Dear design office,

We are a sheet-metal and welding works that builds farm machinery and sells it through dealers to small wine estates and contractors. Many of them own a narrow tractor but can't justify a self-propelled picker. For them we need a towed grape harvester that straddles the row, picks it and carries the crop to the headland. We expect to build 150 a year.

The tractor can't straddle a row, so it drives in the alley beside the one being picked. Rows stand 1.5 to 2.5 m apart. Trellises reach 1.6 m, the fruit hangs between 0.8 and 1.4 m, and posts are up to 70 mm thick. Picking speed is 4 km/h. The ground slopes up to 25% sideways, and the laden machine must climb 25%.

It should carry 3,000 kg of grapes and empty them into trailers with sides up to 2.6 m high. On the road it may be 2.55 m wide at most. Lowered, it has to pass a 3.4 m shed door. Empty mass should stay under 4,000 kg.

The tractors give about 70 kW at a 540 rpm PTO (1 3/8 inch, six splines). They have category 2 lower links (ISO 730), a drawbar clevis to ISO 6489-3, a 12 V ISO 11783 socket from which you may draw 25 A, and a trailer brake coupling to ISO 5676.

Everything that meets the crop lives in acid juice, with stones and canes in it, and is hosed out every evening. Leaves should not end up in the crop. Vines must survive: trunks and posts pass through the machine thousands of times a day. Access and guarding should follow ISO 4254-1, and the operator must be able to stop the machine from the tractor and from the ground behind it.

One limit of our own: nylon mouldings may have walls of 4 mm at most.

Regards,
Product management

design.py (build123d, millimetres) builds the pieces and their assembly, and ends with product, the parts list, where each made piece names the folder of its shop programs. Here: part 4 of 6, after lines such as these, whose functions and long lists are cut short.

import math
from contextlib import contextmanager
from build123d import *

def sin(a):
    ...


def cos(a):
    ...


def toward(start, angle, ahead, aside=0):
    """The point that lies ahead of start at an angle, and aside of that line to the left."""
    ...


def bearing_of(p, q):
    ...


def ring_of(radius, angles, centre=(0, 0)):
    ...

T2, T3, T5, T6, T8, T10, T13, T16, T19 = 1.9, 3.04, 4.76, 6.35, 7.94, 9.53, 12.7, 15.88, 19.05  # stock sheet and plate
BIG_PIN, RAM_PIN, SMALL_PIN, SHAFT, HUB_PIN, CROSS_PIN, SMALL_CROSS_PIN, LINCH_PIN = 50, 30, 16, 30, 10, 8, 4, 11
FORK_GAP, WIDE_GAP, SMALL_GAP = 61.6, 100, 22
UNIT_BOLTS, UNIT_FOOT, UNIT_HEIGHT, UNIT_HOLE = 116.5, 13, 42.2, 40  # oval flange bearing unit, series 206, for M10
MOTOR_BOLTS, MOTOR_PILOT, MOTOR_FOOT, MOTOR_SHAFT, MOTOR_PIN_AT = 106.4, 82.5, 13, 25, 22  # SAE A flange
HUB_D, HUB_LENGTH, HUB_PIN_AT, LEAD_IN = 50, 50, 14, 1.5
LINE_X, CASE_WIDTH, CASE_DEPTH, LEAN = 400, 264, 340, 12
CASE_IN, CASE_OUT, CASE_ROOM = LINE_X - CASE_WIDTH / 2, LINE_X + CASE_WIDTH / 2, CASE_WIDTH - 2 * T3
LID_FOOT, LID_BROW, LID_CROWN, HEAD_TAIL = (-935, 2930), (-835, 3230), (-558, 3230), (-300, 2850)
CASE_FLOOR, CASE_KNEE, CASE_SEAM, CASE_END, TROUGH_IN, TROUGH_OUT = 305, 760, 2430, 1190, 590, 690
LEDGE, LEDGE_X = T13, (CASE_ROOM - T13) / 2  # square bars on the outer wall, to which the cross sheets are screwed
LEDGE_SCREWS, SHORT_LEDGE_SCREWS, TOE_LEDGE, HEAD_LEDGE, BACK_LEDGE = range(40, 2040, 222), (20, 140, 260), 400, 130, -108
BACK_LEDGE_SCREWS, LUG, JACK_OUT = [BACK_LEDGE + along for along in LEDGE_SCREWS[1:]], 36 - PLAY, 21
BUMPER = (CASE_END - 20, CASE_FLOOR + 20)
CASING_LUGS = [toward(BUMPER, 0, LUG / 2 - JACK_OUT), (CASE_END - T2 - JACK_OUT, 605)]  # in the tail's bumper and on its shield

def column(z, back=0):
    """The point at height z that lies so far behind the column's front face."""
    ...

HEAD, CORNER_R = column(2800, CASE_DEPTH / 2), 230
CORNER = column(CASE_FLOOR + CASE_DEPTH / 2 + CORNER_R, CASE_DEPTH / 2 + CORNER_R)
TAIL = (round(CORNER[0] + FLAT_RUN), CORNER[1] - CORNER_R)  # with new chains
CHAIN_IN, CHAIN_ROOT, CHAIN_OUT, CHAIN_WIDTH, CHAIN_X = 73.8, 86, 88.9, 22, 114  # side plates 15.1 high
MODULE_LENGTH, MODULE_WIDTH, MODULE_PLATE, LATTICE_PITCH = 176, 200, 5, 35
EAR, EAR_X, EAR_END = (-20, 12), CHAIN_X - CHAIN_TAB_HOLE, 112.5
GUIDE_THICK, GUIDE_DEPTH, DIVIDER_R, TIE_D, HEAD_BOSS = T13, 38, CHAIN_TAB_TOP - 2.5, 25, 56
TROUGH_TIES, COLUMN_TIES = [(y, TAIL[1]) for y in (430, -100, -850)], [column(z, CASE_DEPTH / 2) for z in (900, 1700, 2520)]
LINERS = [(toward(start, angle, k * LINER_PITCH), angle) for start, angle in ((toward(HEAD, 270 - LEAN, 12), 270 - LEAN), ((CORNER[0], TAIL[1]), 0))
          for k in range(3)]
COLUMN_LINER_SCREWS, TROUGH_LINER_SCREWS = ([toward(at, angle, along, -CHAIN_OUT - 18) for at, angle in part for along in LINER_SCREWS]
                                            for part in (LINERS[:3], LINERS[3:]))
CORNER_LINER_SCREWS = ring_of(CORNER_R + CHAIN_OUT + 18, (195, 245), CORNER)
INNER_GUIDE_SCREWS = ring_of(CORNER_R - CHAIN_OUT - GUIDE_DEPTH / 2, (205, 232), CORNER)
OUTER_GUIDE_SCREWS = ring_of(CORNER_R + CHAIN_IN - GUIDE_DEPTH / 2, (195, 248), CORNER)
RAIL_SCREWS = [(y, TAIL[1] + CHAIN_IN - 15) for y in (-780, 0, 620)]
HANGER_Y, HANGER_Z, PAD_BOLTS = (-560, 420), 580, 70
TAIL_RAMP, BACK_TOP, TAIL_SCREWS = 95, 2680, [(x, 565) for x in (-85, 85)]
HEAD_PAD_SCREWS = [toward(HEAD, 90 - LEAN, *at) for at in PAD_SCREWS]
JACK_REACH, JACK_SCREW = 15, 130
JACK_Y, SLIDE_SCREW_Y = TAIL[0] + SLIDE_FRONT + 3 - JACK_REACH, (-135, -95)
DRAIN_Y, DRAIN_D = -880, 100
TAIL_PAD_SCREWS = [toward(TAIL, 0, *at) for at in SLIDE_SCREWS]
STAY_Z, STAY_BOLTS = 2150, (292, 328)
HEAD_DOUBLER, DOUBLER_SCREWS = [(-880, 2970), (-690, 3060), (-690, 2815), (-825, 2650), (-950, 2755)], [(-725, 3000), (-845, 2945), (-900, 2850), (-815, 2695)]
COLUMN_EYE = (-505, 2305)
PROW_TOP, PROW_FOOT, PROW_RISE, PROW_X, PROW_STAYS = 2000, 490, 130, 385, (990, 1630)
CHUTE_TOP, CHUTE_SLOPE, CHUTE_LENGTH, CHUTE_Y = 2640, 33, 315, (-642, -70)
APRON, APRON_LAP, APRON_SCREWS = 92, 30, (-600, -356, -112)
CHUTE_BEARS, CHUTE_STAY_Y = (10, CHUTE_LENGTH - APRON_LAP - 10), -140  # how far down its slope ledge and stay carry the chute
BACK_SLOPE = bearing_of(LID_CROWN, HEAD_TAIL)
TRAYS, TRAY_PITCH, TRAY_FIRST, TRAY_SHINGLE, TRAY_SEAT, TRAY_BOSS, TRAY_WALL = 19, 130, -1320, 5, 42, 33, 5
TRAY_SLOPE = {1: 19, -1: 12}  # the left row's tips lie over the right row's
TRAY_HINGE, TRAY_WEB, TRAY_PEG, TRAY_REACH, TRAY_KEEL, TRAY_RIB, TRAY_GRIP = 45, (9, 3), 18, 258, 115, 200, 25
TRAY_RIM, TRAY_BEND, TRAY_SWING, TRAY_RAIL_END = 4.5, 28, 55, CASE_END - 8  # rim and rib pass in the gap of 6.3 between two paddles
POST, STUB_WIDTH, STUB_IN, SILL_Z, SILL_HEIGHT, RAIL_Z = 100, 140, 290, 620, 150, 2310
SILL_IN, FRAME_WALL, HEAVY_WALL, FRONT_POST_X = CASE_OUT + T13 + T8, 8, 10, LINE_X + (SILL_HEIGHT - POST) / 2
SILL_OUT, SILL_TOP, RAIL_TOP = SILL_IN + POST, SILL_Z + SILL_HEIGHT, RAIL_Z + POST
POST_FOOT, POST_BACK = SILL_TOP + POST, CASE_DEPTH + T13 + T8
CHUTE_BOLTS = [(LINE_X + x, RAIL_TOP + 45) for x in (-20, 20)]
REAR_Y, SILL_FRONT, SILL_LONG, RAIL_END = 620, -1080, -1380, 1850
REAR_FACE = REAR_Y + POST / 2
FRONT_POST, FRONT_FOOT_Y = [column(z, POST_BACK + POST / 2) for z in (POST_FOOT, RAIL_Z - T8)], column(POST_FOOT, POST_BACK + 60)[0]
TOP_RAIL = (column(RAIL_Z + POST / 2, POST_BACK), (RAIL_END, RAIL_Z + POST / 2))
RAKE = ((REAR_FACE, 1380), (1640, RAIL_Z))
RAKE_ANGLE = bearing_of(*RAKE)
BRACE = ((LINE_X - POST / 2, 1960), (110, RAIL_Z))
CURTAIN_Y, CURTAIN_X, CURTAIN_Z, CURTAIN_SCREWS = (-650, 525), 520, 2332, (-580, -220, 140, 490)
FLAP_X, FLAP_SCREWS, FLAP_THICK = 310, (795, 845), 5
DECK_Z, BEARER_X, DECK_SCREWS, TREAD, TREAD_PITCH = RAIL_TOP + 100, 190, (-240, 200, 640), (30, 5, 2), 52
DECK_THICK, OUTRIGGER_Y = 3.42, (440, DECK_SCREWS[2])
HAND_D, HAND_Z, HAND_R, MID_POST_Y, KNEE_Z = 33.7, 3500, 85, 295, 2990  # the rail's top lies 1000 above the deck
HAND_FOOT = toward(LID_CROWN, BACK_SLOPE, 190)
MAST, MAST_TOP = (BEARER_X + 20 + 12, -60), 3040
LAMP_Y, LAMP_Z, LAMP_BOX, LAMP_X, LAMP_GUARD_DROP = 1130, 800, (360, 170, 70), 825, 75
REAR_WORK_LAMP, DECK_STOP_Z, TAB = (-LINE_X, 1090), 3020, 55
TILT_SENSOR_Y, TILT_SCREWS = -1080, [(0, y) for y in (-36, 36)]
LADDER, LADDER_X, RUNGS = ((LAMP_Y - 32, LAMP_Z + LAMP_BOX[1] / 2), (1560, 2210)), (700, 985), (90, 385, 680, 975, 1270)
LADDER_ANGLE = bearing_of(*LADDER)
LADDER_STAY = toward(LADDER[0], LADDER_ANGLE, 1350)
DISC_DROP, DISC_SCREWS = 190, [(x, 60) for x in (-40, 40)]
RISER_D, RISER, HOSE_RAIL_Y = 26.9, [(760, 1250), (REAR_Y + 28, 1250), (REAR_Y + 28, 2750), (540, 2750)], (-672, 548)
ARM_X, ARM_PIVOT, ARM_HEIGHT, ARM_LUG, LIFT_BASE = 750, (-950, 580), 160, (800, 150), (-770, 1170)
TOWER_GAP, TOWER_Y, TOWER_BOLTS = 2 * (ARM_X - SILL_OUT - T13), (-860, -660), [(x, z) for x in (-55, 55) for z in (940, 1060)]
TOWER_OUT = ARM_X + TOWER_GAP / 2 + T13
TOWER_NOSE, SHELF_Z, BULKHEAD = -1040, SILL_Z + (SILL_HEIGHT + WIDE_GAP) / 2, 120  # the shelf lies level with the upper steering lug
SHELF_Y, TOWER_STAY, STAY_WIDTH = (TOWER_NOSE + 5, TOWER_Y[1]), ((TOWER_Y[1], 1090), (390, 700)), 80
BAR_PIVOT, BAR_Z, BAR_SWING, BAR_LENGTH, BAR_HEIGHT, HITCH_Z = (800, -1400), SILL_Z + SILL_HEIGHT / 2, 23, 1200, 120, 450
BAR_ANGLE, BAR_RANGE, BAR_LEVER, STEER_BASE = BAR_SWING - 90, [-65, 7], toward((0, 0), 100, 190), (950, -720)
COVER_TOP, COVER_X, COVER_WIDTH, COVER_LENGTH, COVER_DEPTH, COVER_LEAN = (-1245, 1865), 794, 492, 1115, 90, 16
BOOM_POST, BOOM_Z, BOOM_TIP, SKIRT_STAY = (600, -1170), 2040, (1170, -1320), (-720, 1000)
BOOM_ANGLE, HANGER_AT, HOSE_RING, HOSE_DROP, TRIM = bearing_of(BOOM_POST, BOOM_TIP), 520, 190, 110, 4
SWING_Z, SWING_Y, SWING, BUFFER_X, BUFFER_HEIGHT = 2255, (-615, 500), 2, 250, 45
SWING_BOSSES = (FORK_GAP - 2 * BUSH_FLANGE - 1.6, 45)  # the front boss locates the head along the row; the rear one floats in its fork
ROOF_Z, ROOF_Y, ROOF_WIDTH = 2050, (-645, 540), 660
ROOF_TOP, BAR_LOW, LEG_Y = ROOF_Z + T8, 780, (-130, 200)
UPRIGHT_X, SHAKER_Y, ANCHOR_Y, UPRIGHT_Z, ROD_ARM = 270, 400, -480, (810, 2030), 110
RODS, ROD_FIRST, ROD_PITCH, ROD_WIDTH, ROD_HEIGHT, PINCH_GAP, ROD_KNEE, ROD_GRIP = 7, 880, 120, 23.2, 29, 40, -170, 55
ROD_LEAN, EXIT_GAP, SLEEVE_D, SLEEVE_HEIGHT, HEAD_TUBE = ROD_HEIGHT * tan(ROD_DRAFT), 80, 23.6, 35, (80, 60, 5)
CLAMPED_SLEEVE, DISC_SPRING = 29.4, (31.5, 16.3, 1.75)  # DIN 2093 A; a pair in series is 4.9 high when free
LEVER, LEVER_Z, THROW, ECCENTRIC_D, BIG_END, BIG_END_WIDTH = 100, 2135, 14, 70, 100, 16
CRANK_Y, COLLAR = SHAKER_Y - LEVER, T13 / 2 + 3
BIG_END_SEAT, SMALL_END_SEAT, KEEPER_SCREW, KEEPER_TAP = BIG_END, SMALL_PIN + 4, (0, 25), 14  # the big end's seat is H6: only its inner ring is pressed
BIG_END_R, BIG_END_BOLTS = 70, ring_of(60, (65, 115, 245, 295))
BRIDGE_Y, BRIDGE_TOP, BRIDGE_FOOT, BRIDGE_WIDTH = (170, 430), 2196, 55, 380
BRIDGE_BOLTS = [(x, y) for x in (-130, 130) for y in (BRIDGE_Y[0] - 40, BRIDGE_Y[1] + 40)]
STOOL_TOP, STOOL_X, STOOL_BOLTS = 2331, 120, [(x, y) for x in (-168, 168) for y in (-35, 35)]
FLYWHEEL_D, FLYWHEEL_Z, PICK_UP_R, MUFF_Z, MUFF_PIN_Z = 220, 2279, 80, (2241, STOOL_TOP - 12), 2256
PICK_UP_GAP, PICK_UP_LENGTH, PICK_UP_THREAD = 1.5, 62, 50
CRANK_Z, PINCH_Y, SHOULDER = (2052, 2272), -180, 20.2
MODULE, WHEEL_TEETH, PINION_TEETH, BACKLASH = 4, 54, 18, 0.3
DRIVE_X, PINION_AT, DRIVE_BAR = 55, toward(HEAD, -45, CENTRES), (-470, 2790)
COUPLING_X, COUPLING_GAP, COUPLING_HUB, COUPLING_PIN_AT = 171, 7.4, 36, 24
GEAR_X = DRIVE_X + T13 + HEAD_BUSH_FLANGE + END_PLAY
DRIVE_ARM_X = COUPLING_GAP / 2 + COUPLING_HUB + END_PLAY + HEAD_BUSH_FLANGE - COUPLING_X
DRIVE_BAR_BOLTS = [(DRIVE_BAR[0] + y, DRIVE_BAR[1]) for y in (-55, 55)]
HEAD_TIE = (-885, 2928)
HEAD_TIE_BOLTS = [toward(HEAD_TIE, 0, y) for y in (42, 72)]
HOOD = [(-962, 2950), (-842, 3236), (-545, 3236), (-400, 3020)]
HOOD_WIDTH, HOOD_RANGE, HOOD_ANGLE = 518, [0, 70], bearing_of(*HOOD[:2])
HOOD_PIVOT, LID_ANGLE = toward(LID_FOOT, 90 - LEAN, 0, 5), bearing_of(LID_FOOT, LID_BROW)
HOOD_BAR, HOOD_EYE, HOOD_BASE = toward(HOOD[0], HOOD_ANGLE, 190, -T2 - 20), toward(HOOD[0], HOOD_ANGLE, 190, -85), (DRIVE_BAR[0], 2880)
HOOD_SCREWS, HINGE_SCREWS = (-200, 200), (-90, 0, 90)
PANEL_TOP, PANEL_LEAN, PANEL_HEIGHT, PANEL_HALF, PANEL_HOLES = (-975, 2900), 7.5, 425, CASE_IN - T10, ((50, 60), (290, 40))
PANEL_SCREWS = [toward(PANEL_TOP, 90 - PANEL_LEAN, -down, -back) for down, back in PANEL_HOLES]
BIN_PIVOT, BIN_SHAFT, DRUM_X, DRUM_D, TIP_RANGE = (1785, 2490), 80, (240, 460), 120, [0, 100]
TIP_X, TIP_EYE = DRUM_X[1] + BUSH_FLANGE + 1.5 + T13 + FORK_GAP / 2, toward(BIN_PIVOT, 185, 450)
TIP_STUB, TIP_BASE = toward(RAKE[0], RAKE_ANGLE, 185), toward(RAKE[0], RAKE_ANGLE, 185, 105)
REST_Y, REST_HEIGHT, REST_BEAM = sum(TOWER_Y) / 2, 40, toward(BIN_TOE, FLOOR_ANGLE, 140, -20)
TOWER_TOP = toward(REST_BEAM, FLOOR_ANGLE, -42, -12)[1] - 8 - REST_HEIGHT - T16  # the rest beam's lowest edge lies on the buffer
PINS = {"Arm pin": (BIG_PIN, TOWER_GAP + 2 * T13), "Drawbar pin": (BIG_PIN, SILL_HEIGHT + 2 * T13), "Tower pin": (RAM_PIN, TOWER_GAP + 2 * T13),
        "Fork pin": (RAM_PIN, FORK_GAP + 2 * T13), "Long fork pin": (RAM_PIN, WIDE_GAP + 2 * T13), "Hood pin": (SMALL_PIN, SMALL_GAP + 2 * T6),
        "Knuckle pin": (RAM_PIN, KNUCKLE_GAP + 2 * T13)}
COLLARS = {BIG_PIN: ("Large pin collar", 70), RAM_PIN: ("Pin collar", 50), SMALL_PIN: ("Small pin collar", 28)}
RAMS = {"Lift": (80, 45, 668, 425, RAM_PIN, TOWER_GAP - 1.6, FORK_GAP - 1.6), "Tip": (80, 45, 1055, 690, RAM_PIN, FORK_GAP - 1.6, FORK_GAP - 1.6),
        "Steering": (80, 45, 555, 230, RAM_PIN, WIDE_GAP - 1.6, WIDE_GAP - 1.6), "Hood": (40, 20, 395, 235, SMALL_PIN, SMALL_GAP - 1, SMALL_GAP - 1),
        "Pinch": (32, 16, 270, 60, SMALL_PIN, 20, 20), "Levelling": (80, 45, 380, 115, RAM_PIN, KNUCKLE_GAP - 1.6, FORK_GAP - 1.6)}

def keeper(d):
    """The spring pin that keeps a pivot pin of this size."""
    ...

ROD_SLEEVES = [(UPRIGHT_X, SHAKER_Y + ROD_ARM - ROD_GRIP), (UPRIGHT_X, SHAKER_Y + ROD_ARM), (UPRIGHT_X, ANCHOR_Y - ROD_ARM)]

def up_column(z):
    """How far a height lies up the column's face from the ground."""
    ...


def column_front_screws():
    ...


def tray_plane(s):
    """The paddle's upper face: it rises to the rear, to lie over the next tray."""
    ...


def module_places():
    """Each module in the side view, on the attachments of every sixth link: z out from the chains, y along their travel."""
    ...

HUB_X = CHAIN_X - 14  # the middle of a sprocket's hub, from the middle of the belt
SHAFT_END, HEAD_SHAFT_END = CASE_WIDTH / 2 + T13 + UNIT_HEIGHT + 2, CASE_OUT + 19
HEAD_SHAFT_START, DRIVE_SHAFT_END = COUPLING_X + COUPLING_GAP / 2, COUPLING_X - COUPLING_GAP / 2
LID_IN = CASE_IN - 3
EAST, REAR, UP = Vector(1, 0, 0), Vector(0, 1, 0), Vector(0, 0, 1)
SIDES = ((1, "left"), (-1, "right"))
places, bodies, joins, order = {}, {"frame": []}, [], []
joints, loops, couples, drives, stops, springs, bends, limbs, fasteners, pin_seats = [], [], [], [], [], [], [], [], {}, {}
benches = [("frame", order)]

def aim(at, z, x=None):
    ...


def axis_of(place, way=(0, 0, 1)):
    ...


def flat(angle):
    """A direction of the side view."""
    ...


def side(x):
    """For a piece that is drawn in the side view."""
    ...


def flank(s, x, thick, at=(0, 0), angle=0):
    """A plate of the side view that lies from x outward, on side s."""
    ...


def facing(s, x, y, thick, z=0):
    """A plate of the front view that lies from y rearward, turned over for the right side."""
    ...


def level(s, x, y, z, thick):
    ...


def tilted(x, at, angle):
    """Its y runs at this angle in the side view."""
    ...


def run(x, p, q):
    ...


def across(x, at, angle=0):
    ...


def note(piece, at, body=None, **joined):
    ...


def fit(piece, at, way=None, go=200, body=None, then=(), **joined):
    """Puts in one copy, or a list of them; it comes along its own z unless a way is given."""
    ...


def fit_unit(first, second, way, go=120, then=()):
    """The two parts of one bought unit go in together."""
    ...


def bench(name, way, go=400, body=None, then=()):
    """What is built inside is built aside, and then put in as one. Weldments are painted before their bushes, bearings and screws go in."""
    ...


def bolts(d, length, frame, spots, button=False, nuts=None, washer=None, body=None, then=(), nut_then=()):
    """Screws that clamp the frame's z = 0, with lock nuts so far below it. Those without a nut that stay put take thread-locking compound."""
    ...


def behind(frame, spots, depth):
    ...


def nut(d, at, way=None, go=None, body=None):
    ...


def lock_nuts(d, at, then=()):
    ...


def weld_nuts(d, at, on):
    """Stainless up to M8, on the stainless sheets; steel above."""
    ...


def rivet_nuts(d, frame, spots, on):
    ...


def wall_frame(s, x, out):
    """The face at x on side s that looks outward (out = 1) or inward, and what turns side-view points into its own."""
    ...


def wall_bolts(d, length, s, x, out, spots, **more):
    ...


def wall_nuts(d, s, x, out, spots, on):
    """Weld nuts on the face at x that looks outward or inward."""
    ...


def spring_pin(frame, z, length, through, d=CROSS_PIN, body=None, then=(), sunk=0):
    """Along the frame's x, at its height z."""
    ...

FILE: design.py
def pin_seat(name, piece, middle, out, keeper_way, lug):
    """Welds a collar on the far lug of a fork. The pin's keeper passes through it, so that the pin can't turn."""
    d, grip = PINS[piece]
    frame = aim(Vector(middle) + out * (grip / 2), out, keeper_way)
    pin_seats[name] = piece, frame, benches[-1][0], fit(COLLARS[d][0], frame * Pos(0, 0, -grip), -out, 6, weld=lug)


def pin(name, then=(), keeper_then=()):
    piece, frame, body, collar = pin_seats[name]
    d, grip = PINS[piece]
    through = [fit(piece, frame, go=grip + 25, body=body, then=then), collar]
    spring_pin(frame, -grip - 1.25 * keeper(d), COLLARS[d][1], through, keeper(d), body, keeper_then)


def bushes(piece, frame, length, seat):
    return [fit(piece, frame * Rot(turn, 0, 0) * Pos(0, 0, length / 2), go=60, press=seat) for turn in (0, 180)]


def grease_nipple(frame, d):
    fit("Grease nipple", frame * Pos(d / 2, 0, 0) * Rot(0, 90, 0), go=10)


def bearing_on(frame, body, shaft, way, go=60):
    fit_unit(note("Bearing housing", frame), note("Bearing insert", frame, body, press=shaft), way, go)


def bearing_bolts(frame, length, nuts):
    bolts(10, length, frame * Pos(0, 0, UNIT_FOOT), ring_of(UNIT_BOLTS / 2, (0, 180)), nuts=nuts and UNIT_FOOT + nuts, nut_then=[-UP * 80])


def bearing_unit(frame, body, shaft, go=60, length=25, nuts=None):
    """A flange bearing on the frame's z = 0, with its bolts along x."""
    bearing_on(frame, body, shaft, axis_of(frame), go)
    bearing_bolts(frame, length, nuts)


def motor(kind, frame, body, turn=0, length=25, d=12):
    pair = fit_unit(note(kind, frame), note(kind + " shaft", frame * Rot(0, 0, turn), body), axis_of(frame), 70)
    bolts(d, length, frame * Pos(0, 0, MOTOR_FOOT), ring_of(MOTOR_BOLTS / 2, (0, 180)))
    return pair


def hinge(name, on, at, axis, limits=None, moves=None, **more):
    joints.append({"name": name, "type": "hinge", "on": on, "moves": moves or name, "at": list(at), "axis": list(axis), **({"range": limits} if limits else {}),
                   **more})


def ram(kind, name, on, moves, base, eye, axis, way, go=150, then=()):
    """A ram between two bodies, with its own hinge and slide."""
    base, eye = Vector(base), Vector(eye)
    along, length, (closed, stroke) = (eye - base).normalized(), (eye - base).length, RAMS[kind][2:4]
    pair = fit_unit(note(f"{kind} ram barrel", aim(base, along, axis.cross(along)), f"{name} barrel"),
                    note(f"{kind} ram rod", aim(eye, along, axis.cross(along)), f"{name} rod"), way, go, then)
    hinge(f"{name} barrel", on, base, axis)
    joints.append({"name": f"{name} rod", "type": "slide", "on": f"{name} barrel", "moves": f"{name} rod", "at": list(eye), "axis": list(along),
                   "range": [closed - length, closed + stroke - length]})
    loops.append({"between": [f"{name} rod", moves], "at": list(eye), "axis": list(axis)})
    return pair


def drive(joint, by, rated, peak, speed, brake=False):
    drives.append({"joint": joint, "by": by, "rated": rated, "peak": peak, "speed": speed, "brake": brake})


def side_frame(s, hand):
    x, out = s * LINE_X, s * EAST
    front = SILL_LONG if s > 0 else SILL_FRONT
    sill = fit(f"{hand.title()} sill", run(s * (SILL_IN + POST / 2), (front, BAR_Z), (REAR_FACE, BAR_Z)))
    foot_y, foot_z = (FRONT_FOOT_Y, REAR_FACE - STUB_WIDTH / 2), SILL_TOP + POST / 2
    feet = fit("Post foot", [aim((s * STUB_IN, y, foot_z), out, REAR) for y in foot_y], UP, weld=sill)
    for (y, foot), (at, e) in ((a, b) for a in zip(foot_y, feet) for b in ((STUB_IN, -1), (SILL_OUT - T6, 1))):
        fit("Foot plug", flank(s, at, T6, (y, foot_z)), e * out, 20, weld=foot)
    front_post = fit("Front post", run(s * FRONT_POST_X, *FRONT_POST), UP, weld=feet[0])
    cap = fit("Post cap", Pos(s * FRONT_POST_X, *toward(FRONT_POST[1], 0, 2)), weld=front_post)
    rear_post = fit("Rear post", run(x, (REAR_Y, POST_FOOT), (REAR_Y, RAIL_Z)), UP, weld=feet[1])
    rail = fit("Top rail", run(x, *TOP_RAIL), UP, weld=[cap, rear_post])
    rake = fit("Raked arm", run(x, *RAKE), out, weld=[rear_post, rail])
    curtain_rail = fit("Curtain rail", aim((s * (CURTAIN_X + LINE_X + POST / 2) / 2, CURTAIN_Y[0], CURTAIN_Z), REAR, s * UP), out, weld=rail)
    fit("Hose rail", [facing(s, 0, y, T6) for y in HOSE_RAIL_Y], out, weld=rail)
    fit("Chute tab", facing(s, 0, CHUTE_STAY_Y + T5, T6), UP, weld=rail)
    fit("Casing hanger", [flank(s, SILL_IN - T8, T8, (y, 0)) for y in HANGER_Y], -out, weld=sill)
    inner = fit("Tower plate", flank(s, SILL_OUT, T13), out, weld=sill)
    pin_seat(f"{hand} arm", "Arm pin", (s * ARM_X, *ARM_PIVOT), out, REAR, inner)
    pin_seat(f"{hand} lift base", "Tower pin", (s * ARM_X, *LIFT_BASE), out, REAR, inner)
    fit("Tower gusset", [facing(s, 0, y, T13) for y in (TOWER_Y[0], TOWER_Y[1] - T13)], UP, weld=[sill, inner])
    fit("Tower stay", flank(s, SILL_OUT, T13), out, weld=[sill, inner])
    shelf = fit("Tower shelf", Pos(s * ARM_X, 0, SHELF_Z), out, weld=inner)
    web, *bulkheads = (fit(piece, facing(s, ARM_X, y, T13, z), out, weld=[inner, shelf]) for piece, y, z in
                       (("Tower web", TOWER_Y[0], 0), ("Tower bulkhead", SHELF_Y[0], SHELF_Z - BULKHEAD), ("Tower bulkhead", SHELF_Y[1] - T13, SHELF_Z + T13)))
    outer = fit("Tower plate", flank(s, TOWER_OUT - T13, T13), out, weld=[shelf, web, *bulkheads])
    fit("Tower cap", Pos(s * ARM_X, 0, TOWER_TOP), weld=[inner, outer, web])
    base = fit("Drum base", level(s, 0, 0, RAIL_TOP, T13), UP, weld=rail)
    saddles = fit("Drum saddle", [flank(s, at, T13) for at in (DRUM_X[0] + 20, DRUM_X[0] + 95, DRUM_X[0] + 170)], UP, weld=base)
    drum = fit("Hinge drum", across(s * sum(DRUM_X) / 2, BIN_PIVOT, 45), UP, weld=saddles)
    stub = fit("Ram stub", aim((s * (LINE_X + POST / 2), *TIP_STUB), out, flat(RAKE_ANGLE)), weld=rake)
    lugs = fit("Ram lug", [flank(s, at, T13, toward(TIP_STUB, RAKE_ANGLE, 0, POST / 2), RAKE_ANGLE)
                           for at in (TIP_X - FORK_GAP / 2 - T13, TIP_X + FORK_GAP / 2)], flat(RAKE_ANGLE + 90), weld=stub)
    pin_seat(f"{hand} tip base", "Fork pin", (s * TIP_X, *TIP_BASE), -out, flat(RAKE_ANGLE + 90), lugs[1])
    arm = fit("Lamp arm", run(s * (SILL_OUT + 20), (480, SILL_TOP - 20), (LAMP_Y, SILL_TOP - 20)), out, weld=sill)
    bracket = fit("Lamp bracket", lamp_frame(s), weld=arm)
    fit("Lamp bracket end", flank(s, LAMP_X + LAMP_BOX[0] / 2, T3, (LAMP_Y, LAMP_Z)), out, weld=bracket)
    fit("Lamp guard", facing(1, s * LAMP_X, LAMP_Y - 30, 0, LAMP_Z - LAMP_BOX[1] / 2), -UP, weld=bracket)
    hand_rail = fit("Hand rail", side(x), UP, weld=rail)
    fit("Rail foot", tilted(x, HAND_FOOT, BACK_SLOPE), -flat(BACK_SLOPE + 90), weld=hand_rail)
    rail_post = fit("Rail post", Pos(x, MID_POST_Y, RAIL_TOP), out, weld=[rail, hand_rail])
    fit("Knee rail", aim((x, MID_POST_Y + HAND_D / 2, KNEE_Z), REAR, UP), out, weld=[rail_post, hand_rail])
    if s < 0:
        fit("Lamp tab", work_lamp_tab(), -UP, weld=rail)
    else:
        fit("Button tab", deck_stop_tab(), -out, weld=rail_post)
        lugs = [fit("Drawbar bracket", Pos(0, 0, z), way, weld=sill) for z, way in ((SILL_TOP, UP), (SILL_Z - T13, -UP))]
        pin_seat("drawbar", "Drawbar pin", (*BAR_PIVOT, BAR_Z), UP, EAST, lugs[1])
        lugs = fit("Steering lug", [Pos(0, 0, SHELF_Z), Pos(0, 0, BAR_Z - WIDE_GAP / 2 - T13)], out, weld=outer)
        fit("Steering web", facing(1, 0, SHELF_Y[1] - T13, T13), REAR, weld=[outer, *lugs])
        pin_seat("steering base", "Long fork pin", (*STEER_BASE, BAR_Z), UP, EAST, lugs[1])
        fit("Skirt stay", across(TOWER_OUT, SKIRT_STAY), weld=outer)
        boom_post = fit("Boom post", Pos(*BOOM_POST, SILL_TOP), weld=sill)
        along = Vector(cos(BOOM_ANGLE), sin(BOOM_ANGLE), 0)
        boom = fit("Hose boom", aim((*toward(BOOM_POST, BOOM_ANGLE, -25), BOOM_Z + 20), along, UP), UP, weld=boom_post)
        fit("Hose hanger", hanger_frame(), weld=boom)
        cooler_web = fit("Cooler web", side(BOOM_POST[0] - T6 / 2), -REAR, weld=boom_post)
        fit("Cooler frame", cover_frame() * Pos(0, 0, -T2 - T10), weld=cooler_web)
        fit("Wash riser", side(LINE_X + POST / 2 + RISER_D / 2), out, 40, weld=[rear_post, rail])
        stile = fit("Ladder stile", run(LADDER_X[0], *LADDER), UP, weld=bracket)
        stay = fit("Ladder stay", across(LINE_X + POST / 2, LADDER_STAY, 90), REAR, weld=[rake, stile])
        fit("Disc hanger", disc_frame() * Pos(0, 0, -T3), weld=stay)
        rungs = fit("Ladder rung", [across(LADDER_X[0] + 12.5, toward(LADDER[0], LADDER_ANGLE, at)) for at in RUNGS], out, weld=stile)
        fit("Ladder stile", run(LADDER_X[1], *LADDER), out, weld=[bracket, *rungs])
    return rail, rear_post, rail_post, front_post, curtain_rail, drum


def arch_frame():
    return tilted(0, column(0, CASE_DEPTH), 90 - LEAN) * Pos(0, 0, -T13 - T8)


def lamp_frame(s):
    return aim((s * LAMP_X, LAMP_Y, LAMP_Z), REAR, s * UP)


def work_lamp_tab():
    return aim((*REAR_WORK_LAMP, RAIL_Z), REAR, EAST)


def deck_stop_tab():
    return aim((LINE_X - HAND_D / 2, MID_POST_Y - T3 / 2, DECK_STOP_Z), REAR, -UP)


def cover_frame():
    return tilted(COVER_X, COVER_TOP, 90 - COVER_LEAN)


def hanger_frame():
    along = Vector(cos(BOOM_ANGLE), sin(BOOM_ANGLE), 0)
    return aim((*toward(BOOM_POST, BOOM_ANGLE, HANGER_AT), BOOM_Z), along, UP.cross(along))


def disc_frame():
    return aim((LINE_X + POST / 2 + 120, LADDER_STAY[0] + 20 + T3, LADDER_STAY[1] - DISC_DROP), REAR, -EAST)


def main_frame():
    left = side_frame(1, "left")
    start, z = POST / 2 - LINE_X, RAIL_Z + POST / 2
    members = [fit("Front cross member", across(start, (SWING_Y[0], z)), UP, weld=left[0]),
               *fit("Cross member", [across(start, (y, z)) for y in (SWING_Y[1], REAR_Y)], -EAST, weld=left[0])]
    cross_rail = fit("Cross rail", across(HAND_D / 2 - LINE_X, (MID_POST_Y, HAND_Z - 60)), -EAST, weld=left[2])
    with bench("right side frame", -EAST):
        right = side_frame(-1, "right")
    joins.extend([[name, right[0], "weld"] for name in members] + [[cross_rail, right[2], "weld"]])
    for carrier, y, e in zip(members, SWING_Y, (-1, 1)):
        lugs = fit("Swing lug", [facing(1, 0, y + k * e * (FORK_GAP + T13) / 2 - T13 / 2, T13) for k in (-1, 1)], -UP, weld=carrier)
        pin_seat(f"swing {y}", "Fork pin", (0, y, SWING_Z), e * REAR, EAST, lugs[0])
    fit("Portal arch", arch_frame(), -REAR, weld=[left[0], left[3], right[0], right[3]])
    bearers = {}
    for (s, hand), (rail, rear_post, *_) in zip(SIDES, (left, right)):
        fit("Knee brace", Pos(0, REAR_Y, 0) * Rot(0, 0, -90 * s) * run(0, *BRACE), REAR, weld=[rear_post, members[2]])
        bearers[s] = bearer = fit("Deck bearer", run(s * BEARER_X, (SWING_Y[0] - POST / 2, (RAIL_TOP + DECK_Z) / 2), (REAR_FACE, (RAIL_TOP + DECK_Z) / 2)), UP,
                                  weld=members)
        fit("Deck outrigger", [aim((s * (BEARER_X + 20), y, (RAIL_TOP + DECK_Z) / 2), s * EAST, REAR) for y in OUTRIGGER_Y], UP, weld=[bearer, rail])
        if s > 0:
            mast = fit("Beacon mast", Pos(*MAST, RAIL_TOP + 10), EAST, 60, weld=bearer)
    for (s, hand), (*_, curtain_rail, drum) in zip(SIDES, (left, right)):
        frame, own = wall_frame(s, CURTAIN_X, 1)
        rivet_nuts(8, frame, own([(y, CURTAIN_Z) for y in CURTAIN_SCREWS]), curtain_rail)
        rivet_nuts(8, Pos(s * BEARER_X, 0, DECK_Z), [(0, y) for y in DECK_SCREWS], bearers[s])
        bushes("Drum bush", across(s * sum(DRUM_X) / 2, BIN_PIVOT), DRUM_X[1] - DRUM_X[0], drum)
        grease_nipple(across(s * sum(DRUM_X) / 2, BIN_PIVOT, 45), DRUM_D)
        fit("Bin rest", Pos(s * ARM_X, REST_Y, TOWER_TOP + T16), go=30)
    seat = Pos(SILL_IN + POST / 2, TILT_SENSOR_Y, SILL_TOP)
    fit("Tilt sensor", seat, go=40)
    bolts(6, 12, seat * Pos(0, 0, 5), TILT_SCREWS, button=True)
    fit("Edge trim", hanger_frame(), -axis_of(hanger_frame()), 20)
    return mast, fit("Swing buffer", [aim((s * BUFFER_X, SWING_Y[0], RAIL_Z), -UP) for s in (1, -1)], go=30)


def lever(x, y, angle, name, body, way=UP):
    with bench(name, way, 80, body):
        boss_name = fit("Lever hub", Pos(x, y, LEVER_Z))
        fit("Lever", Pos(x, y, LEVER_Z - T13 / 2) * Rot(0, 0, angle), go=40, weld=boss_name)
    return boss_name

def shaker_head(buffers):
    journals, rod_z = {}, [ROD_FIRST + k * ROD_PITCH for k in range(RODS)]
    with bench("shaker head", -UP, 600, "head", [-REAR * 30, -UP * 1200]):
        roof = fit("Head roof", Pos())
        hangers = [fit("Head hanger", facing(1, 0, y - T13 / 2, T13), UP, weld=roof) for y in SWING_Y]
        bosses = [fit(piece, aim((0, y, SWING_Z), REAR), go=60, weld=name) for piece, y, name in zip(("Swing boss", "Rear swing boss"), SWING_Y, hangers)]
        fit("Pinch post", [Pos(s * (UPRIGHT_X - LEVER), PINCH_Y, ROOF_TOP) for s in (1, -1)], weld=roof)
        under = ROOF_Z - HEAD_TUBE[0] / 2
        spine = fit("Head spine", aim((0, ROOF_Y[0], under), REAR, UP), -UP, weld=roof)
        for y, e in zip(ROOF_Y, (-1, 1)):
            fit("Spine cap", aim((0, y, under), e * REAR, UP), weld=spine)
        for s, y in ((s, y) for s in (1, -1) for y in LEG_Y):
            beam = fit("Head beam", aim((s * HEAD_TUBE[1] / 2, y, under), s * EAST, UP), -UP, weld=[roof, spine])
            leg = fit("Head leg", run(s * UPRIGHT_X, (y, BAR_LOW + 2 * T13), (y, ROOF_Z)), -UP, weld=[roof, beam])
            fit("Leg foot", Pos(s * UPRIGHT_X, y, BAR_LOW + T13), -UP, weld=leg)
        for y, length, name in zip(SWING_Y, SWING_BOSSES, bosses):
            bushes("Swing bush", aim((0, y, SWING_Z), REAR), length, name)
        for s, hand in SIDES:
            x = s * UPRIGHT_X
            for y, angle, body in ((SHAKER_Y, 90, f"{hand} shaker"), (ANCHOR_Y, -90, f"{hand} pinch")):
                with bench(f"{body} shaft", -UP, 150, body):
                    shaft = fit("Upright shaft", Pos(x, y, UPRIGHT_Z[0]))
                    for z in rod_z:
                        fit("Rod arm", Pos(x, y, z) * Rot(0, 0, angle), go=UPRIGHT_Z[1] - z + 5, weld=shaft)
                    journals[body] = fit("Upper journal", Pos(x, y, UPRIGHT_Z[1]), weld=shaft), fit("Lower journal", aim((x, y, UPRIGHT_Z[0]), -UP), weld=shaft)
                hinge(body, "head", (x, y, ROOF_Z), UP, [-12, 12] if y == ANCHOR_Y else None)
            fit("Lower bar", Pos(x, 0, BAR_LOW), -UP)
            bolts(12, 25, aim((x, 0, BAR_LOW), -UP, -EAST), [(0, y + dy) for y in LEG_Y for dy in (-54, 54)])
            for y, body in ((SHAKER_Y, f"{hand} shaker"), (ANCHOR_Y, f"{hand} pinch")):
                bearing_unit(aim((x, y, ROOF_TOP), UP, REAR), body, journals[body][0], 130, 35, T8)
                bearing_unit(aim((x, y, BAR_LOW), -UP, REAR), body, journals[body][1])
        seat = Pos(0, CRANK_Y, ROOF_TOP)
        with bench("crankshaft and lower bearing", UP, 60):  # a sleeve pushes on the inner ring, so that no force goes through the balls
            crank = fit("Crankshaft", Pos(0, CRANK_Y, CRANK_Z[0]), body="crank")
            bearing_on(seat, "crank", crank, -UP)
        bearing_bolts(seat, 35, T8)
        centre, hubs = (0, CRANK_Y + THROW), {}
        with bench("eccentric and connecting rods", UP, 200, "crank"):
            eccentric = fit("Eccentric", Pos(*centre, LEVER_Z))
            for s, hand in SIDES:
                rod_body, tip, seat = f"{hand} connecting rod", (s * UPRIGHT_X, CRANK_Y), aim((*centre, LEVER_Z + s * COLLAR), s * UP)
                face = aim(seat.position, s * UP, Vector(*tip) - Vector(*centre))
                with bench(rod_body, s * UP, 30, rod_body):
                    conrod = fit("Connecting rod", face)
                    fit_unit(note("Big end outer ring", seat), note("Big end inner ring", seat, "crank", press=eccentric), s * UP, 30)
                    fit("Small end bush", aim((*tip, LEVER_Z + s * COLLAR), -s * UP), go=25, press=conrod)
                    for z, e in ((-T3, -1), (BIG_END_WIDTH, 1)):
                        fit("Big end cover", face * Pos(0, 0, z), e * s * UP, 10)
                    bolts(6, 30, face * Pos(0, 0, -T3) * Rot(180, 0, 0), BIG_END_BOLTS, button=True, nuts=BIG_END_WIDTH + 2 * T3)
                end = aim((*centre, LEVER_Z + s * (COLLAR + BIG_END_WIDTH)), s * UP, s * EAST)
                fit("Bearing keeper", end, go=10)
                bolts(6, 12, end * Pos(0, 0, T3), [KEEPER_SCREW], button=True)
                hubs[hand] = lever(s * UPRIGHT_X, SHAKER_Y, -90, f"{hand} shaker lever", f"{hand} shaker", -s * UP)
                fit("Shoulder screw", aim((*tip, LEVER_Z + s * T13 / 2), s * UP), go=42, body=f"{hand} shaker")
                hinge(rod_body, "crank", (*centre, LEVER_Z), UP)
                loops.append({"between": [rod_body, f"{hand} shaker"], "at": [*tip, LEVER_Z], "axis": [0, 0, 1]})
        spring_pin(Pos(0, CRANK_Y, LEVER_Z), 0, 60, [crank, eccentric], HUB_PIN, "crank", then=[REAR * 100], sunk=7)
        for s, hand in SIDES:
            x, body = s * UPRIGHT_X, f"{hand} pinch"
            spring_pin(aim((x, SHAKER_Y, LEVER_Z), UP, s * EAST), HUB_PIN_AT, 50, [hubs[hand], journals[f"{hand} shaker"][0]], HUB_PIN, f"{hand} shaker")
            spring_pin(aim((x, ANCHOR_Y, LEVER_Z), UP, s * EAST), HUB_PIN_AT, 50, [lever(x, ANCHOR_Y, 90 + 90 * s, f"{body} lever", body), journals[body][0]],
                       HUB_PIN, body)
            base, eye = (Vector(x - s * LEVER, y, LEVER_Z + T13 / 2) for y in (PINCH_Y, ANCHOR_Y))
            by = ram("Pinch", f"{body} ram", "head", body, base + UP * SHOULDER / 2, eye + UP * SHOULDER / 2, UP, UP)
            drive(body, by, 270, 360, 10, True)  # pulling and pushing, at 50 bar
            fit("Shoulder screw", Pos(base), go=42)
            fit("Shoulder screw", Pos(eye), go=42, body=body)
        shelf, seat = Pos(0, CRANK_Y, BRIDGE_TOP), Pos(0, CRANK_Y, STOOL_TOP)
        with bench("shaker bridge", UP, 145, then=[EAST * 600]):
            weld_nuts(10, behind(shelf, ring_of(UNIT_BOLTS / 2, (0, 180)) + STOOL_BOLTS, T8), fit("Drive bridge", Pos()))
        bolts(10, 35, Pos(0, 0, ROOF_TOP + T8), BRIDGE_BOLTS, nuts=2 * T8, nut_then=[-UP * 80])
        bearing_unit(shelf, "crank", crank, 90, 35)
        with bench("flywheel", UP, 40, "crank"):
            muff = fit("Flywheel muff", Pos(0, CRANK_Y, MUFF_Z[0]))
            fit("Flywheel", Pos(0, CRANK_Y, FLYWHEEL_Z), go=50, weld=muff)
        spring_pin(Pos(0, CRANK_Y, 0), MUFF_PIN_Z, HUB_D, [crank, muff], body="crank")
        with bench("shaker drive", UP, 140):  # its bolts are tightened once the motor's shaft has centred itself in the muff
            weld_nuts(12, behind(seat, ring_of(MOTOR_BOLTS / 2, (0, 180)), T8), fit("Motor stool", Pos(0, CRANK_Y, 0)))
            by = motor("Orbital motor", seat * Rot(0, 0, 180), "crank", 90, 35)
            fit("Speed sensor", Pos(-PICK_UP_R, CRANK_Y, FLYWHEEL_Z + T19 + PICK_UP_GAP), go=35)
            for face in (seat * Pos(-PICK_UP_R, 0), *behind(seat, [(-PICK_UP_R, 0)], T8)):
                fit("Sensor nut", face, go=35)
        bolts(10, 25, shelf * Pos(0, 0, T8), STOOL_BOLTS)
        spring_pin(seat * Rot(0, 0, -90), -MOTOR_PIN_AT, HUB_D, [muff, by[1]], body="crank", then=[-REAR * 90])
        for (s, hand), (k, z) in ((a, b) for a in SIDES for b in enumerate(rod_z)):
            at, ends = z + T16 + ROD_HEIGHT / 2, [(s * x, y) for x, y in ROD_SLEEVES]
            piece = ("pale " * (k in (0, 1, 6)) + "right " * (s < 0) + "bow rod").capitalize()
            name = fit(piece, Pos(0, 0, z + T16), UP, 30, f"{hand} shaker", [-s * EAST * 200])
            fit("Disc springs", [Pos(*end, z + T16 + CLAMPED_SLEEVE) for end in ends[:2]], go=10, body=f"{hand} shaker")
            fit("Rod screw", [Pos(*end, z + T16) for end in ends[:2]], go=56, body=f"{hand} shaker")
            fit("Rod screw", Pos(*ends[2], z + T16), go=56, body=f"{hand} pinch")
            springs.append({"copy": name, "from": [f"{hand} pinch", [*ends[2], at]], "to": [f"{hand} shaker", [*ends[1], at]]})
    for y in SWING_Y:
        pin(f"swing {y}")
    hinge("head", "frame", (0, 0, SWING_Z), REAR, [-SWING, SWING], holds_by="load")
    stops.extend({"joint": "head", "at": -s * SWING, "between": [hangers[0], name]} for s, name in zip((1, -1), buffers))
    hinge("crank", "head", (0, CRANK_Y, LEVER_Z), UP)
    drive("crank", by, 140, 180, 3600)


def casing_wall(s, x, out):
    """One side of a casing: its three plates, and the slide of its tail bearing."""
    kind, pad, inside = "Inner" if out < 0 else "Outer", x - T13 if out < 0 else x + T3, x + T3 * (out < 0)
    wall = fit("Column wall", flank(s, x, T3))
    trough = fit(f"{kind} trough wall", flank(s, x, T3), REAR, weld=wall)
    head = fit(f"{kind} head plate", flank(s, x, T3), UP, weld=wall)
    wall_nuts(8, s, inside, -out, TAIL_PAD_SCREWS, trough)
    jack = aim((s * (x + T3 * (out > 0)), JACK_Y, TAIL[1]), REAR, s * out * UP)
    fit("Jack lug", jack, s * out * EAST, weld=trough)
    with bench(f"{kind} tail slide {s}", s * out * EAST):
        slide = fit("Tail bearing pad", flank(s, pad, T13, TAIL))
        fit("Jack anvil", jack * Pos(0, 0, JACK_REACH), s * out * EAST, weld=slide)
    wall_bolts(8, 25, s, pad + T13 * (out > 0), out, TAIL_PAD_SCREWS, button=True)
    with bench(f"{kind} jack screw {s}", -REAR, 45):
        bolts(10, JACK_SCREW, jack * Pos(0, JACK_OUT, JACK_REACH - JACK_SCREW) * Rot(180, 0, 0), [(0, 0)])
        nut(10, jack * Pos(0, JACK_OUT) * Rot(180, 0, 0), REAR, 50)
    return wall, trough, head


def chain_guides(s, x, out):
    inside, way = x + T3 if out < 0 else x - GUIDE_THICK, -s * out * EAST
    straight, curved = ("Liner", "Corner liner") if out < 0 else ("Outer liner", "Outer corner liner")
    for piece, screws in (("Inner corner guide", INNER_GUIDE_SCREWS), ("Outer corner guide", OUTER_GUIDE_SCREWS), (curved, CORNER_LINER_SCREWS),
                          ("Wear rail", RAIL_SCREWS)):
        fit(piece, flank(s, inside, GUIDE_THICK), way, 100)
        wall_bolts(6, 16, s, x + T3 * (out > 0), out, screws, button=True)
    fit(straight, [flank(s, inside, GUIDE_THICK, at, angle) for at, angle in LINERS], way, 100)
    wall_bolts(6, 16, s, x + T3 * (out > 0), out, COLUMN_LINER_SCREWS + TROUGH_LINER_SCREWS, button=True)


def tray_seat(s):
    return Pos(s * CASE_IN, 0, TROUGH_IN) * Rot(0, s * TRAY_SLOPE[s], 0) * Rot(0, 0, 90 + 90 * s)


SHAFT_TURN = 75 - 360 / WHEEL_TEETH  # brings the gears into mesh


def coupling_hub(seat, shaft):
    name = fit("Coupling hub", seat, -axis_of(seat), COUPLING_HUB + 4, "conveyor")
    spring_pin(seat, COUPLING_PIN_AT, HUB_D, [shaft, name], HUB_PIN, "conveyor")
    return name


def conveyor(s, hand):
    x, out, face, wheels = s * LINE_X, s * EAST, tilted(0, column(0), 90 - LEAN), {}
    rear_face, roof, edge = tilted(0, column(CASE_KNEE, CASE_DEPTH), 90 - LEAN), tilted(0, LID_CROWN, BACK_SLOPE), s * (LINE_X + LEDGE_X)
    head_seat = aim((s * HEAD_SHAFT_START, *HEAD), out, flat(SHAFT_TURN))
    with bench(f"{hand} conveyor", -REAR, 2400):
        wall, trough, head = casing_wall(s, CASE_IN, -1)
        wall_nuts(8, s, CASE_IN + T3, 1, HEAD_PAD_SCREWS + HEAD_TIE_BOLTS, head)
        fit("Head bearing pad", flank(s, CASE_IN - T13, T13, HEAD, 90 - LEAN), -out)
        wall_bolts(8, 25, s, CASE_IN - T13, -1, HEAD_PAD_SCREWS, button=True)
        fit("Panel pad", flank(s, PANEL_HALF, T10), -out, weld=head)
        tray_rail = fit("Tray rail", tray_seat(s) * (Rot(180, 0, 0) if s > 0 else Pos(0, 0, -T8)), -out, weld=[wall, trough])
        fit("Gutter end", facing(s, 0, TRAY_RAIL_END, T3), REAR, weld=[tray_rail, trough])
        guard = fit("Ground guard" if s > 0 else "Right ground guard", Pos(x, 0, 0), out, weld=[wall, trough])
        toe = fit("Toe plate", Pos(x, 0, 0), out, weld=wall)
        fit("Toe skid", level(s, 0, 0, CASE_FLOOR - T6, T6), -UP, weld=toe)
        front = fit("Column front", face * level(s, LINE_X, 0, -T3, T3), out, weld=[wall, head, guard])
        weld_nuts(6, behind(face * Pos(x, up_column(LID_FOOT[1]) - 22), [(at, 0) for at in HINGE_SCREWS], T3), front)
        back = fit("Column back", rear_face * level(s, LINE_X, 0, 0, T2), out, weld=[wall, head])
        fit("Stay pad", tilted(0, column(STAY_Z, CASE_DEPTH), 90 - LEAN) * level(s, 0, 0, -T13, T13), REAR, weld=[back, wall])
        fit("Head back", roof * level(s, LINE_X, 0, -T3, T3), out, weld=head)
        tail = aim((x, CASE_END, 0), REAR, -EAST)
        shield = fit("Tail shield", Pos(x, 0, 0), out, weld=trough)
        weld_nuts(6, behind(tail, TAIL_SCREWS, T2), shield)
        bumper = fit("Tail bumper", across(x - CASE_ROOM / 2, BUMPER), out, weld=trough)
        for at, carrier in zip(CASING_LUGS, (bumper, shield)):
            fit("Jack lug", flank(s, CASE_OUT - T3 - T10, T10, toward(at, 0, JACK_OUT), 90), out, 20, weld=carrier)
        fit("Drain port", aim((x, DRAIN_Y, CASE_FLOOR), -UP, -EAST), weld=guard)
        incline = Pos(s * (CASE_IN + T3), 0, CHUTE_TOP) * Rot(0, s * CHUTE_SLOPE, 0)
        lip = incline * Pos(s * CHUTE_LENGTH, sum(CHUTE_Y) / 2) * aim((0, 0, 0), -UP, out)
        chute = fit("Chute", incline * Pos(s * CHUTE_LENGTH / 2, 0, 0), out, weld=head)
        fit("Apron bar", lip, go=20, weld=chute)
        fit("Chute ledge", incline * level(s, 0, 0, -T3, T3), -UP, 40, weld=[chute, back])
        chute_stay, stay_bolts = aim((0, CHUTE_STAY_Y + T5, 0), REAR, -EAST), [(-s * at, z) for at, z in CHUTE_BOLTS]
        weld_nuts(8, behind(chute_stay, stay_bolts, T5), fit("Chute stay", facing(s, 0, CHUTE_STAY_Y, T5), -UP, weld=chute))
        frame = fit("Window frame", face * Pos(x, 0, 0), weld=front)
        fit("Window pane", face * Pos(x, 0, -3), -axis_of(face), 20, glue=frame)
        fit("Column band", face * Pos(x, up_column(CASE_SEAM - 20), 0), weld=front)
        if s < 0:
            fit("Column eye", face * aim((COLUMN_EYE[0], up_column(COLUMN_EYE[1]), 0), EAST, REAR), -REAR, weld=front)
        fit("Vent flap", face * aim((s * (CASE_OUT - 76), PROW_TOP - 90, 0), (0, 1, 1), -EAST), -REAR, weld=front)
        ribs = [fit(piece, face * aim((0, at - T3 * (s < 0), 0), -s * REAR, out), -REAR, weld=front)
                for piece, at in (("Prow rib", PROW_FOOT + T3), *[("Prow stay", at) for at in PROW_STAYS], ("Prow cap", PROW_TOP))]
        slope = Vector(s * (PROW_X - CASE_IN - 8), 0, PROW_RISE)
        fit("Prow", face * aim((s * (CASE_IN + 8), 0, 0), slope.cross(REAR), slope) * Pos(0, 0, -T3 * (s < 0)), -out - REAR, weld=[front, *ribs])
        chain_guides(s, CASE_IN, -1)
        with bench(f"{hand} belt", out, 400):
            divider = fit("Divider", Pos(x, 0, 0))
            for at in COLUMN_TIES:
                ribs = fit("Divider rib", [flank(1, x + e * 70 - T3 / 2, T3, at, 180 - LEAN) for e in (1, -1)], flat(-LEAN), 40, weld=divider)
                fit("Casing tie", across(x - CASE_ROOM / 2, at), out, 300, weld=ribs)
            for end, at, turn, body in (("head", HEAD, SHAFT_TURN, "conveyor"), ("tail", TAIL, 180, f"{hand} tail")):
                for e in (1, -1):
                    seat = aim((x + e * HUB_X, *at), -e * EAST, flat(turn))
                    with bench(f"{hand} {end} sprocket {(3 - e) // 2}", e * EAST, 100, body):
                        boss_name = fit("Sprocket hub", seat)
                        wheels[end, e] = seat, boss_name, fit("Sprocket", seat * Pos(0, 0, HUB_X - CHAIN_X - T8 / 2), e * EAST, 40, weld=boss_name)
            shaft = fit("Tail shaft", across(x - SHAFT_END, TAIL), out, 2 * SHAFT_END, f"{hand} tail")
            head_shaft = fit("Head shaft", head_seat, -out, HEAD_SHAFT_END - HEAD_SHAFT_START, "conveyor")
            for (end, e), (seat, boss_name, _) in wheels.items():
                on, body = (head_shaft, "conveyor") if end == "head" else (shaft, f"{hand} tail")
                spring_pin(seat, HUB_PIN_AT, 50, [on, boss_name], HUB_PIN, body)
            chains = [note(piece, Pos(x + e * CHAIN_X, 0, 0)) for piece, e in (("Chain", 1), ("Right chain", -1))]
            benches[-1][1].append({"put": chains, "in_place": "threaded"})
            for k, at in enumerate(sorted(module_places(), key=lambda at: (at.position - Vector(0, *CORNER)).length)):
                fit("Belt module", Pos(x, 0, 0) * at, go=20)
                ears = Pos(x, 0, 0) * at * Pos(0, 0, MODULE_PLATE)
                if k < 4:  # in the hollow corner the flights lean together, and the screws come from the sides
                    for e in (-1, 1):
                        fit("Module screw", ears * Pos(e * EAR_X, 0), go=14, then=[e * EAST * 40])
                else:
                    fit("Module screw", [ears * Pos(e * EAR_X, 0) for e in (-1, 1)], go=14)
        fit("Casing tie", [across(x - CASE_ROOM / 2, at) for at in TROUGH_TIES], out, 300)
        wall_bolts(10, 20, s, CASE_IN, -1, TROUGH_TIES + COLUMN_TIES)
        with bench(f"{hand} outer wall", out, 200):
            wall, trough, head = casing_wall(s, CASE_OUT - T3, 1)
            ledges = [fit("Casing ledge", aim((edge, *toward(at, angle, 0, T3 + (LEDGE - CASE_DEPTH) / 2)), flat(angle), flat(angle + 90)), -out, weld=plates)
                      for (at, angle), plates in zip(LINERS[::3], ([wall, head], trough))]
            ledges.append(fit("Corner ledge", flank(s, CASE_OUT - T3 - LEDGE, LEDGE), -out, weld=[wall, trough]))
            for piece, frame, start, z, plates in (("Casing ledge", rear_face, BACK_LEDGE, T2 + LEDGE / 2, [wall, head]),
                                                   ("Short ledge", face, TOE_LEDGE, -T3 - LEDGE / 2, wall),
                                                   ("Short ledge", roof, HEAD_LEDGE, -T3 - LEDGE / 2, head)):
                fit(piece, frame * aim((edge, start, z), REAR, UP), -out, weld=plates)
            joins.extend([name, sheet, "glue"] for name, sheet in zip(ledges, (front, guard, guard)))  # sealant in these screwed laps keeps the juice in
            wall_nuts(8, s, CASE_OUT - T3, -1, DOUBLER_SCREWS, head)
            boss_name = fit("Head boss", across(s * (CASE_OUT - T3 + 11), HEAD), out, 40, weld=head)
            fit("Head bush", aim((s * (CASE_OUT - T3), *HEAD), -out), go=30, press=boss_name)  # the sprocket's hub keeps it in
            fit("Hanger pad", [flank(s, CASE_OUT, T13, (y, HANGER_Z)) for y in HANGER_Y], out, weld=trough)
            chain_guides(s, CASE_OUT - T3, 1)
            fit("Head doubler", flank(s, CASE_OUT, T3), out, 40)
            wall_bolts(8, 16, s, CASE_OUT + T3, 1, DOUBLER_SCREWS)
        wall_bolts(10, 20, s, CASE_OUT, 1, TROUGH_TIES + COLUMN_TIES + CASING_LUGS)
        for frame, row in ((face * Pos(edge, 0), column_front_screws()), (Pos(edge, CORNER[0], CASE_FLOOR) * Rot(0, 180, 0), LEDGE_SCREWS),
                           (rear_face * Pos(edge, 0) * Rot(0, 180, 0), BACK_LEDGE_SCREWS), (roof * Pos(edge, HEAD_LEDGE), SHORT_LEDGE_SCREWS)):
            bolts(6, 12, frame, [(0, y) for y in row], button=True)
        fit("Tail flap", tail, go=20)
        fit("Tail strip", tail * Pos(0, 0, FLAP_THICK), go=20)
        bolts(6, 16, tail * Pos(0, 0, FLAP_THICK + T3), TAIL_SCREWS, button=True)
        fit("Chute apron", lip * Pos(0, 0, T10), go=20)
        fit("Apron strip", lip * Pos(0, 0, T10 + FLAP_THICK), go=20)
        bolts(6, 16, lip * Pos(0, 0, T10 + FLAP_THICK + T3), [(-APRON_LAP / 2, y - sum(CHUTE_Y) / 2) for y in APRON_SCREWS], button=True)
        bearing_unit(aim((s * (CASE_IN - T13), *HEAD), -out, flat(90 - LEAN)), "conveyor", head_shaft, 90)
        coupling = coupling_hub(head_seat, head_shaft)
    wall_bolts(12, 20, s, SILL_IN, 1, [(y + e * PAD_BOLTS / 2, HANGER_Z) for y in HANGER_Y for e in (1, -1)])
    bolts(10, 20, arch_frame() * Pos(0, up_column(STAY_Z)) * Rot(180, 0, 0), [(s * at, 0) for at in STAY_BOLTS], then=[-UP * 70, -out * 200, -REAR * 900])
    bolts(8, 20, chute_stay * Pos(0, 0, T6), stay_bolts, button=True, washer="Washer", then=[REAR * 100, out * 400])
    bolts(8, 20, tilted(x, HAND_FOOT, BACK_SLOPE) * Pos(0, 0, T5), ring_of(40, (0, 180)), button=True, nuts=T5 + T3)
    body = f"{hand} tail"
    for e in (1, -1):
        bearing_unit(aim((x + e * (CASE_WIDTH / 2 + T13), *TAIL), e * EAST, REAR), body, shaft)
    hinge(body, "frame", (x, *TAIL), -EAST)
    couples.append({"follows": body, "drive": "conveyor", "between": [wheels["tail", 1][2], wheels["head", 1][2]], "belt": chains[0]})
    return coupling


def trays(s, hand):
    for k in reversed(range(TRAYS)):
        seat = tray_seat(s) * Pos(TRAY_SEAT, -s * (TRAY_FIRST + k * TRAY_PITCH))
        tray = fit(f"{hand.title()} tray", seat, go=8, then=[UP * 70])
        fit("Tray screw", seat, go=40)
        if k == TRAYS // 2:
            paddle = seat * tray_plane(-s).location * Pos(TRAY_BEND, 0)
            limbs.append({"name": f"{hand} tray", "of": tray, "box": [[TRAY_BEND, -200, -10], [TRAY_REACH + 10, 200, 70]], "at": list(paddle.position),
                          "axis": list(-s * axis_of(paddle)), "range": [0, TRAY_SWING]})


def conveyor_drive(head_hubs):
    """Motor, gears and drive shaft are one unit, which a chain coupling joins to each conveyor."""
    with bench("conveyor drive", UP, 620):
        bar = fit("Drive bar", across(T8 - CASE_IN, DRIVE_BAR))
        arms = fit("Drive motor plate", side(DRIVE_X), go=220, weld=bar), fit("Drive shaft arm", side(DRIVE_ARM_X), -EAST, weld=bar)
        lugs = fit("Hood ram lug", [flank(s, SMALL_GAP / 2, T6, (DRIVE_BAR[0], DRIVE_BAR[1] + 30)) for s in (1, -1)], UP, weld=bar)
        pin_seat("hood base", "Hood pin", (0, *HOOD_BASE), -EAST, REAR, lugs[0])
        for s in (1, -1):
            fit("Drive bar end", flank(s, CASE_IN - T8, T8), s * EAST, weld=bar)
        for arm, x, e in zip(arms, (DRIVE_X + T13, DRIVE_ARM_X), (1, -1)):
            fit("Head bush", aim((x, *HEAD), e * EAST), go=30, press=arm)
        seat = aim((DRIVE_X, *PINION_AT), -EAST, flat(45))
        by = motor("Orbital motor", seat, "conveyor motor", 80)
        seat = seat * Rot(0, 0, 80)
        pinion = fit("Pinion", seat * Pos(0, 0, -12) * Rot(180, 0, 0), go=50, body="conveyor motor")
        spring_pin(seat, -MOTOR_PIN_AT, HUB_D, [pinion, by[1]], body="conveyor motor")
        shaft = fit("Drive shaft", across(-DRIVE_SHAFT_END, HEAD, SHAFT_TURN), go=2 * DRIVE_SHAFT_END, body="conveyor")
        gear = fit("Gear wheel", across(GEAR_X, HEAD, SHAFT_TURN), go=110, body="conveyor")
        spring_pin(across(GEAR_X, HEAD, SHAFT_TURN), 12, 60, [shaft, gear], HUB_PIN, "conveyor")
        hubs = [coupling_hub(aim((s * DRIVE_SHAFT_END, *HEAD), -s * EAST, flat(SHAFT_TURN)), shaft) for s in (1, -1)]
    for s in (1, -1):
        wall_bolts(10, 25, s, CASE_IN - T8, -1, DRIVE_BAR_BOLTS, nuts=T8 + T3)
    chains = [note("Coupling chain", across(s * COUPLING_X, HEAD), "conveyor", linked=list(both_hubs)) for s, both_hubs in zip((1, -1), zip(hubs, head_hubs))]
    order.append({"put": chains, "in_place": "wound"})
    hinge("conveyor", "frame", (0, *HEAD), -EAST)
    hinge("conveyor motor", "frame", (DRIVE_X, *PINION_AT), -EAST)
    couples.append({"follows": "conveyor motor", "drive": "conveyor", "ratio": -WHEEL_TEETH / PINION_TEETH, "between": [pinion, gear]})
    # The section's relief valve opens at 40 bar, 1.5 kN, and guards the chains; a flight folds over a jam long before that
    drive("conveyor", by, 100, 120, 720)


def hood():
    panel = tilted(0, PANEL_TOP, 90 - PANEL_LEAN)
    with bench("front panel", -REAR, 150):
        fit("Front panel", panel)
        for piece, at in (("Row sensor", panel * Pos(0, 25 - PANEL_HEIGHT, -T2) * Rot(0, 180, 0)),
                          ("Work lamp", panel * Pos(PANEL_HALF - 50, 60 - PANEL_HEIGHT))):
            fit(piece, at, go=30)
            lock_nuts(8, at * Pos(0, 0, -T2) * Rot(180, 0, 0))
    for s in (1, -1):
        wall_bolts(6, 12, s, PANEL_HALF - T2, -1, PANEL_SCREWS, button=True, then=[-s * EAST * 80, REAR * 70, UP * 550])
    with bench("head tie", UP, 350):
        tie = fit("Head tie", across(T6 - CASE_IN, HEAD_TIE))
        for s in (1, -1):
            fit("Head tie end", flank(s, CASE_IN - T6, T6), s * EAST, weld=tie)
    for s in (1, -1):
        wall_bolts(8, 20, s, CASE_IN - T6, -1, HEAD_TIE_BOLTS, button=True)
    by = ram("Hood", "hood ram", "frame", "hood", (0, *HOOD_BASE), (0, *HOOD_EYE), EAST, flat(90))
    pin("hood base")
    with bench("hood", flat(110), 350, "hood"):
        bar = fit("Hood bar", across(T3 - LID_IN, HOOD_BAR, HOOD_ANGLE))
        lugs = fit("Hood lug", [flank(s, SMALL_GAP / 2, T6, toward(HOOD_BAR, HOOD_ANGLE, 0, -20), HOOD_ANGLE + 180) for s in (1, -1)], flat(HOOD_ANGLE - 90),
                   weld=bar)
        pin_seat("hood eye", "Hood pin", (0, *HOOD_EYE), -EAST, -UP, lugs[0])
        for s in (1, -1):
            cheek = fit("Lid cheek", flank(s, LID_IN - T3, T3), s * EAST, weld=bar)
            lid = fit("Lid", Pos(s * (LID_IN + CASE_OUT + 2) / 2, 0, 0), s * EAST, weld=cheek)
            fit("Outer lid cheek", flank(s, CASE_OUT + 2, T2), s * EAST, weld=lid)
            fit("Lid lip", tilted(s * LINE_X, LID_CROWN, BACK_SLOPE), go=20, glue=lid)
            fit_unit(note("Fixed hinge leaf", tilted(s * LINE_X, HOOD_PIVOT, 90 - LEAN), "frame"),
                     note("Moving hinge leaf", tilted(s * LINE_X, HOOD_PIVOT, LID_ANGLE), weld=lid), -REAR, 50)
        face, screws = tilted(0, HOOD[0], HOOD_ANGLE), [(x, 190) for x in HOOD_SCREWS]
        rivet_nuts(6, face * Pos(0, 0, -T2), screws, bar)
        with bench("hood sheet", flat(100), 200):
            slope = bearing_of(*HOOD[2:])
            sheet = fit("Hood", Pos())
            fit("Hood handle", flank(1, -T6 / 2, T6, toward(HOOD[2], slope, 130), slope), flat(slope + 90), weld=sheet)
        bolts(6, 16, face, screws, button=True)
    for s in (1, -1):
        bolts(6, 12, tilted(s * LINE_X, HOOD_PIVOT, 90 - LEAN) * Pos(0, 0, -3), [(x, -22) for x in HINGE_SCREWS], button=True)
    pin("hood eye", [-UP * 150], [-UP * 140])
    hinge("hood", "frame", (0, *HOOD_PIVOT), EAST, HOOD_RANGE)
    drive("hood", by, 320, 350, 20, True)  # at 30 bar, and only while its button is held
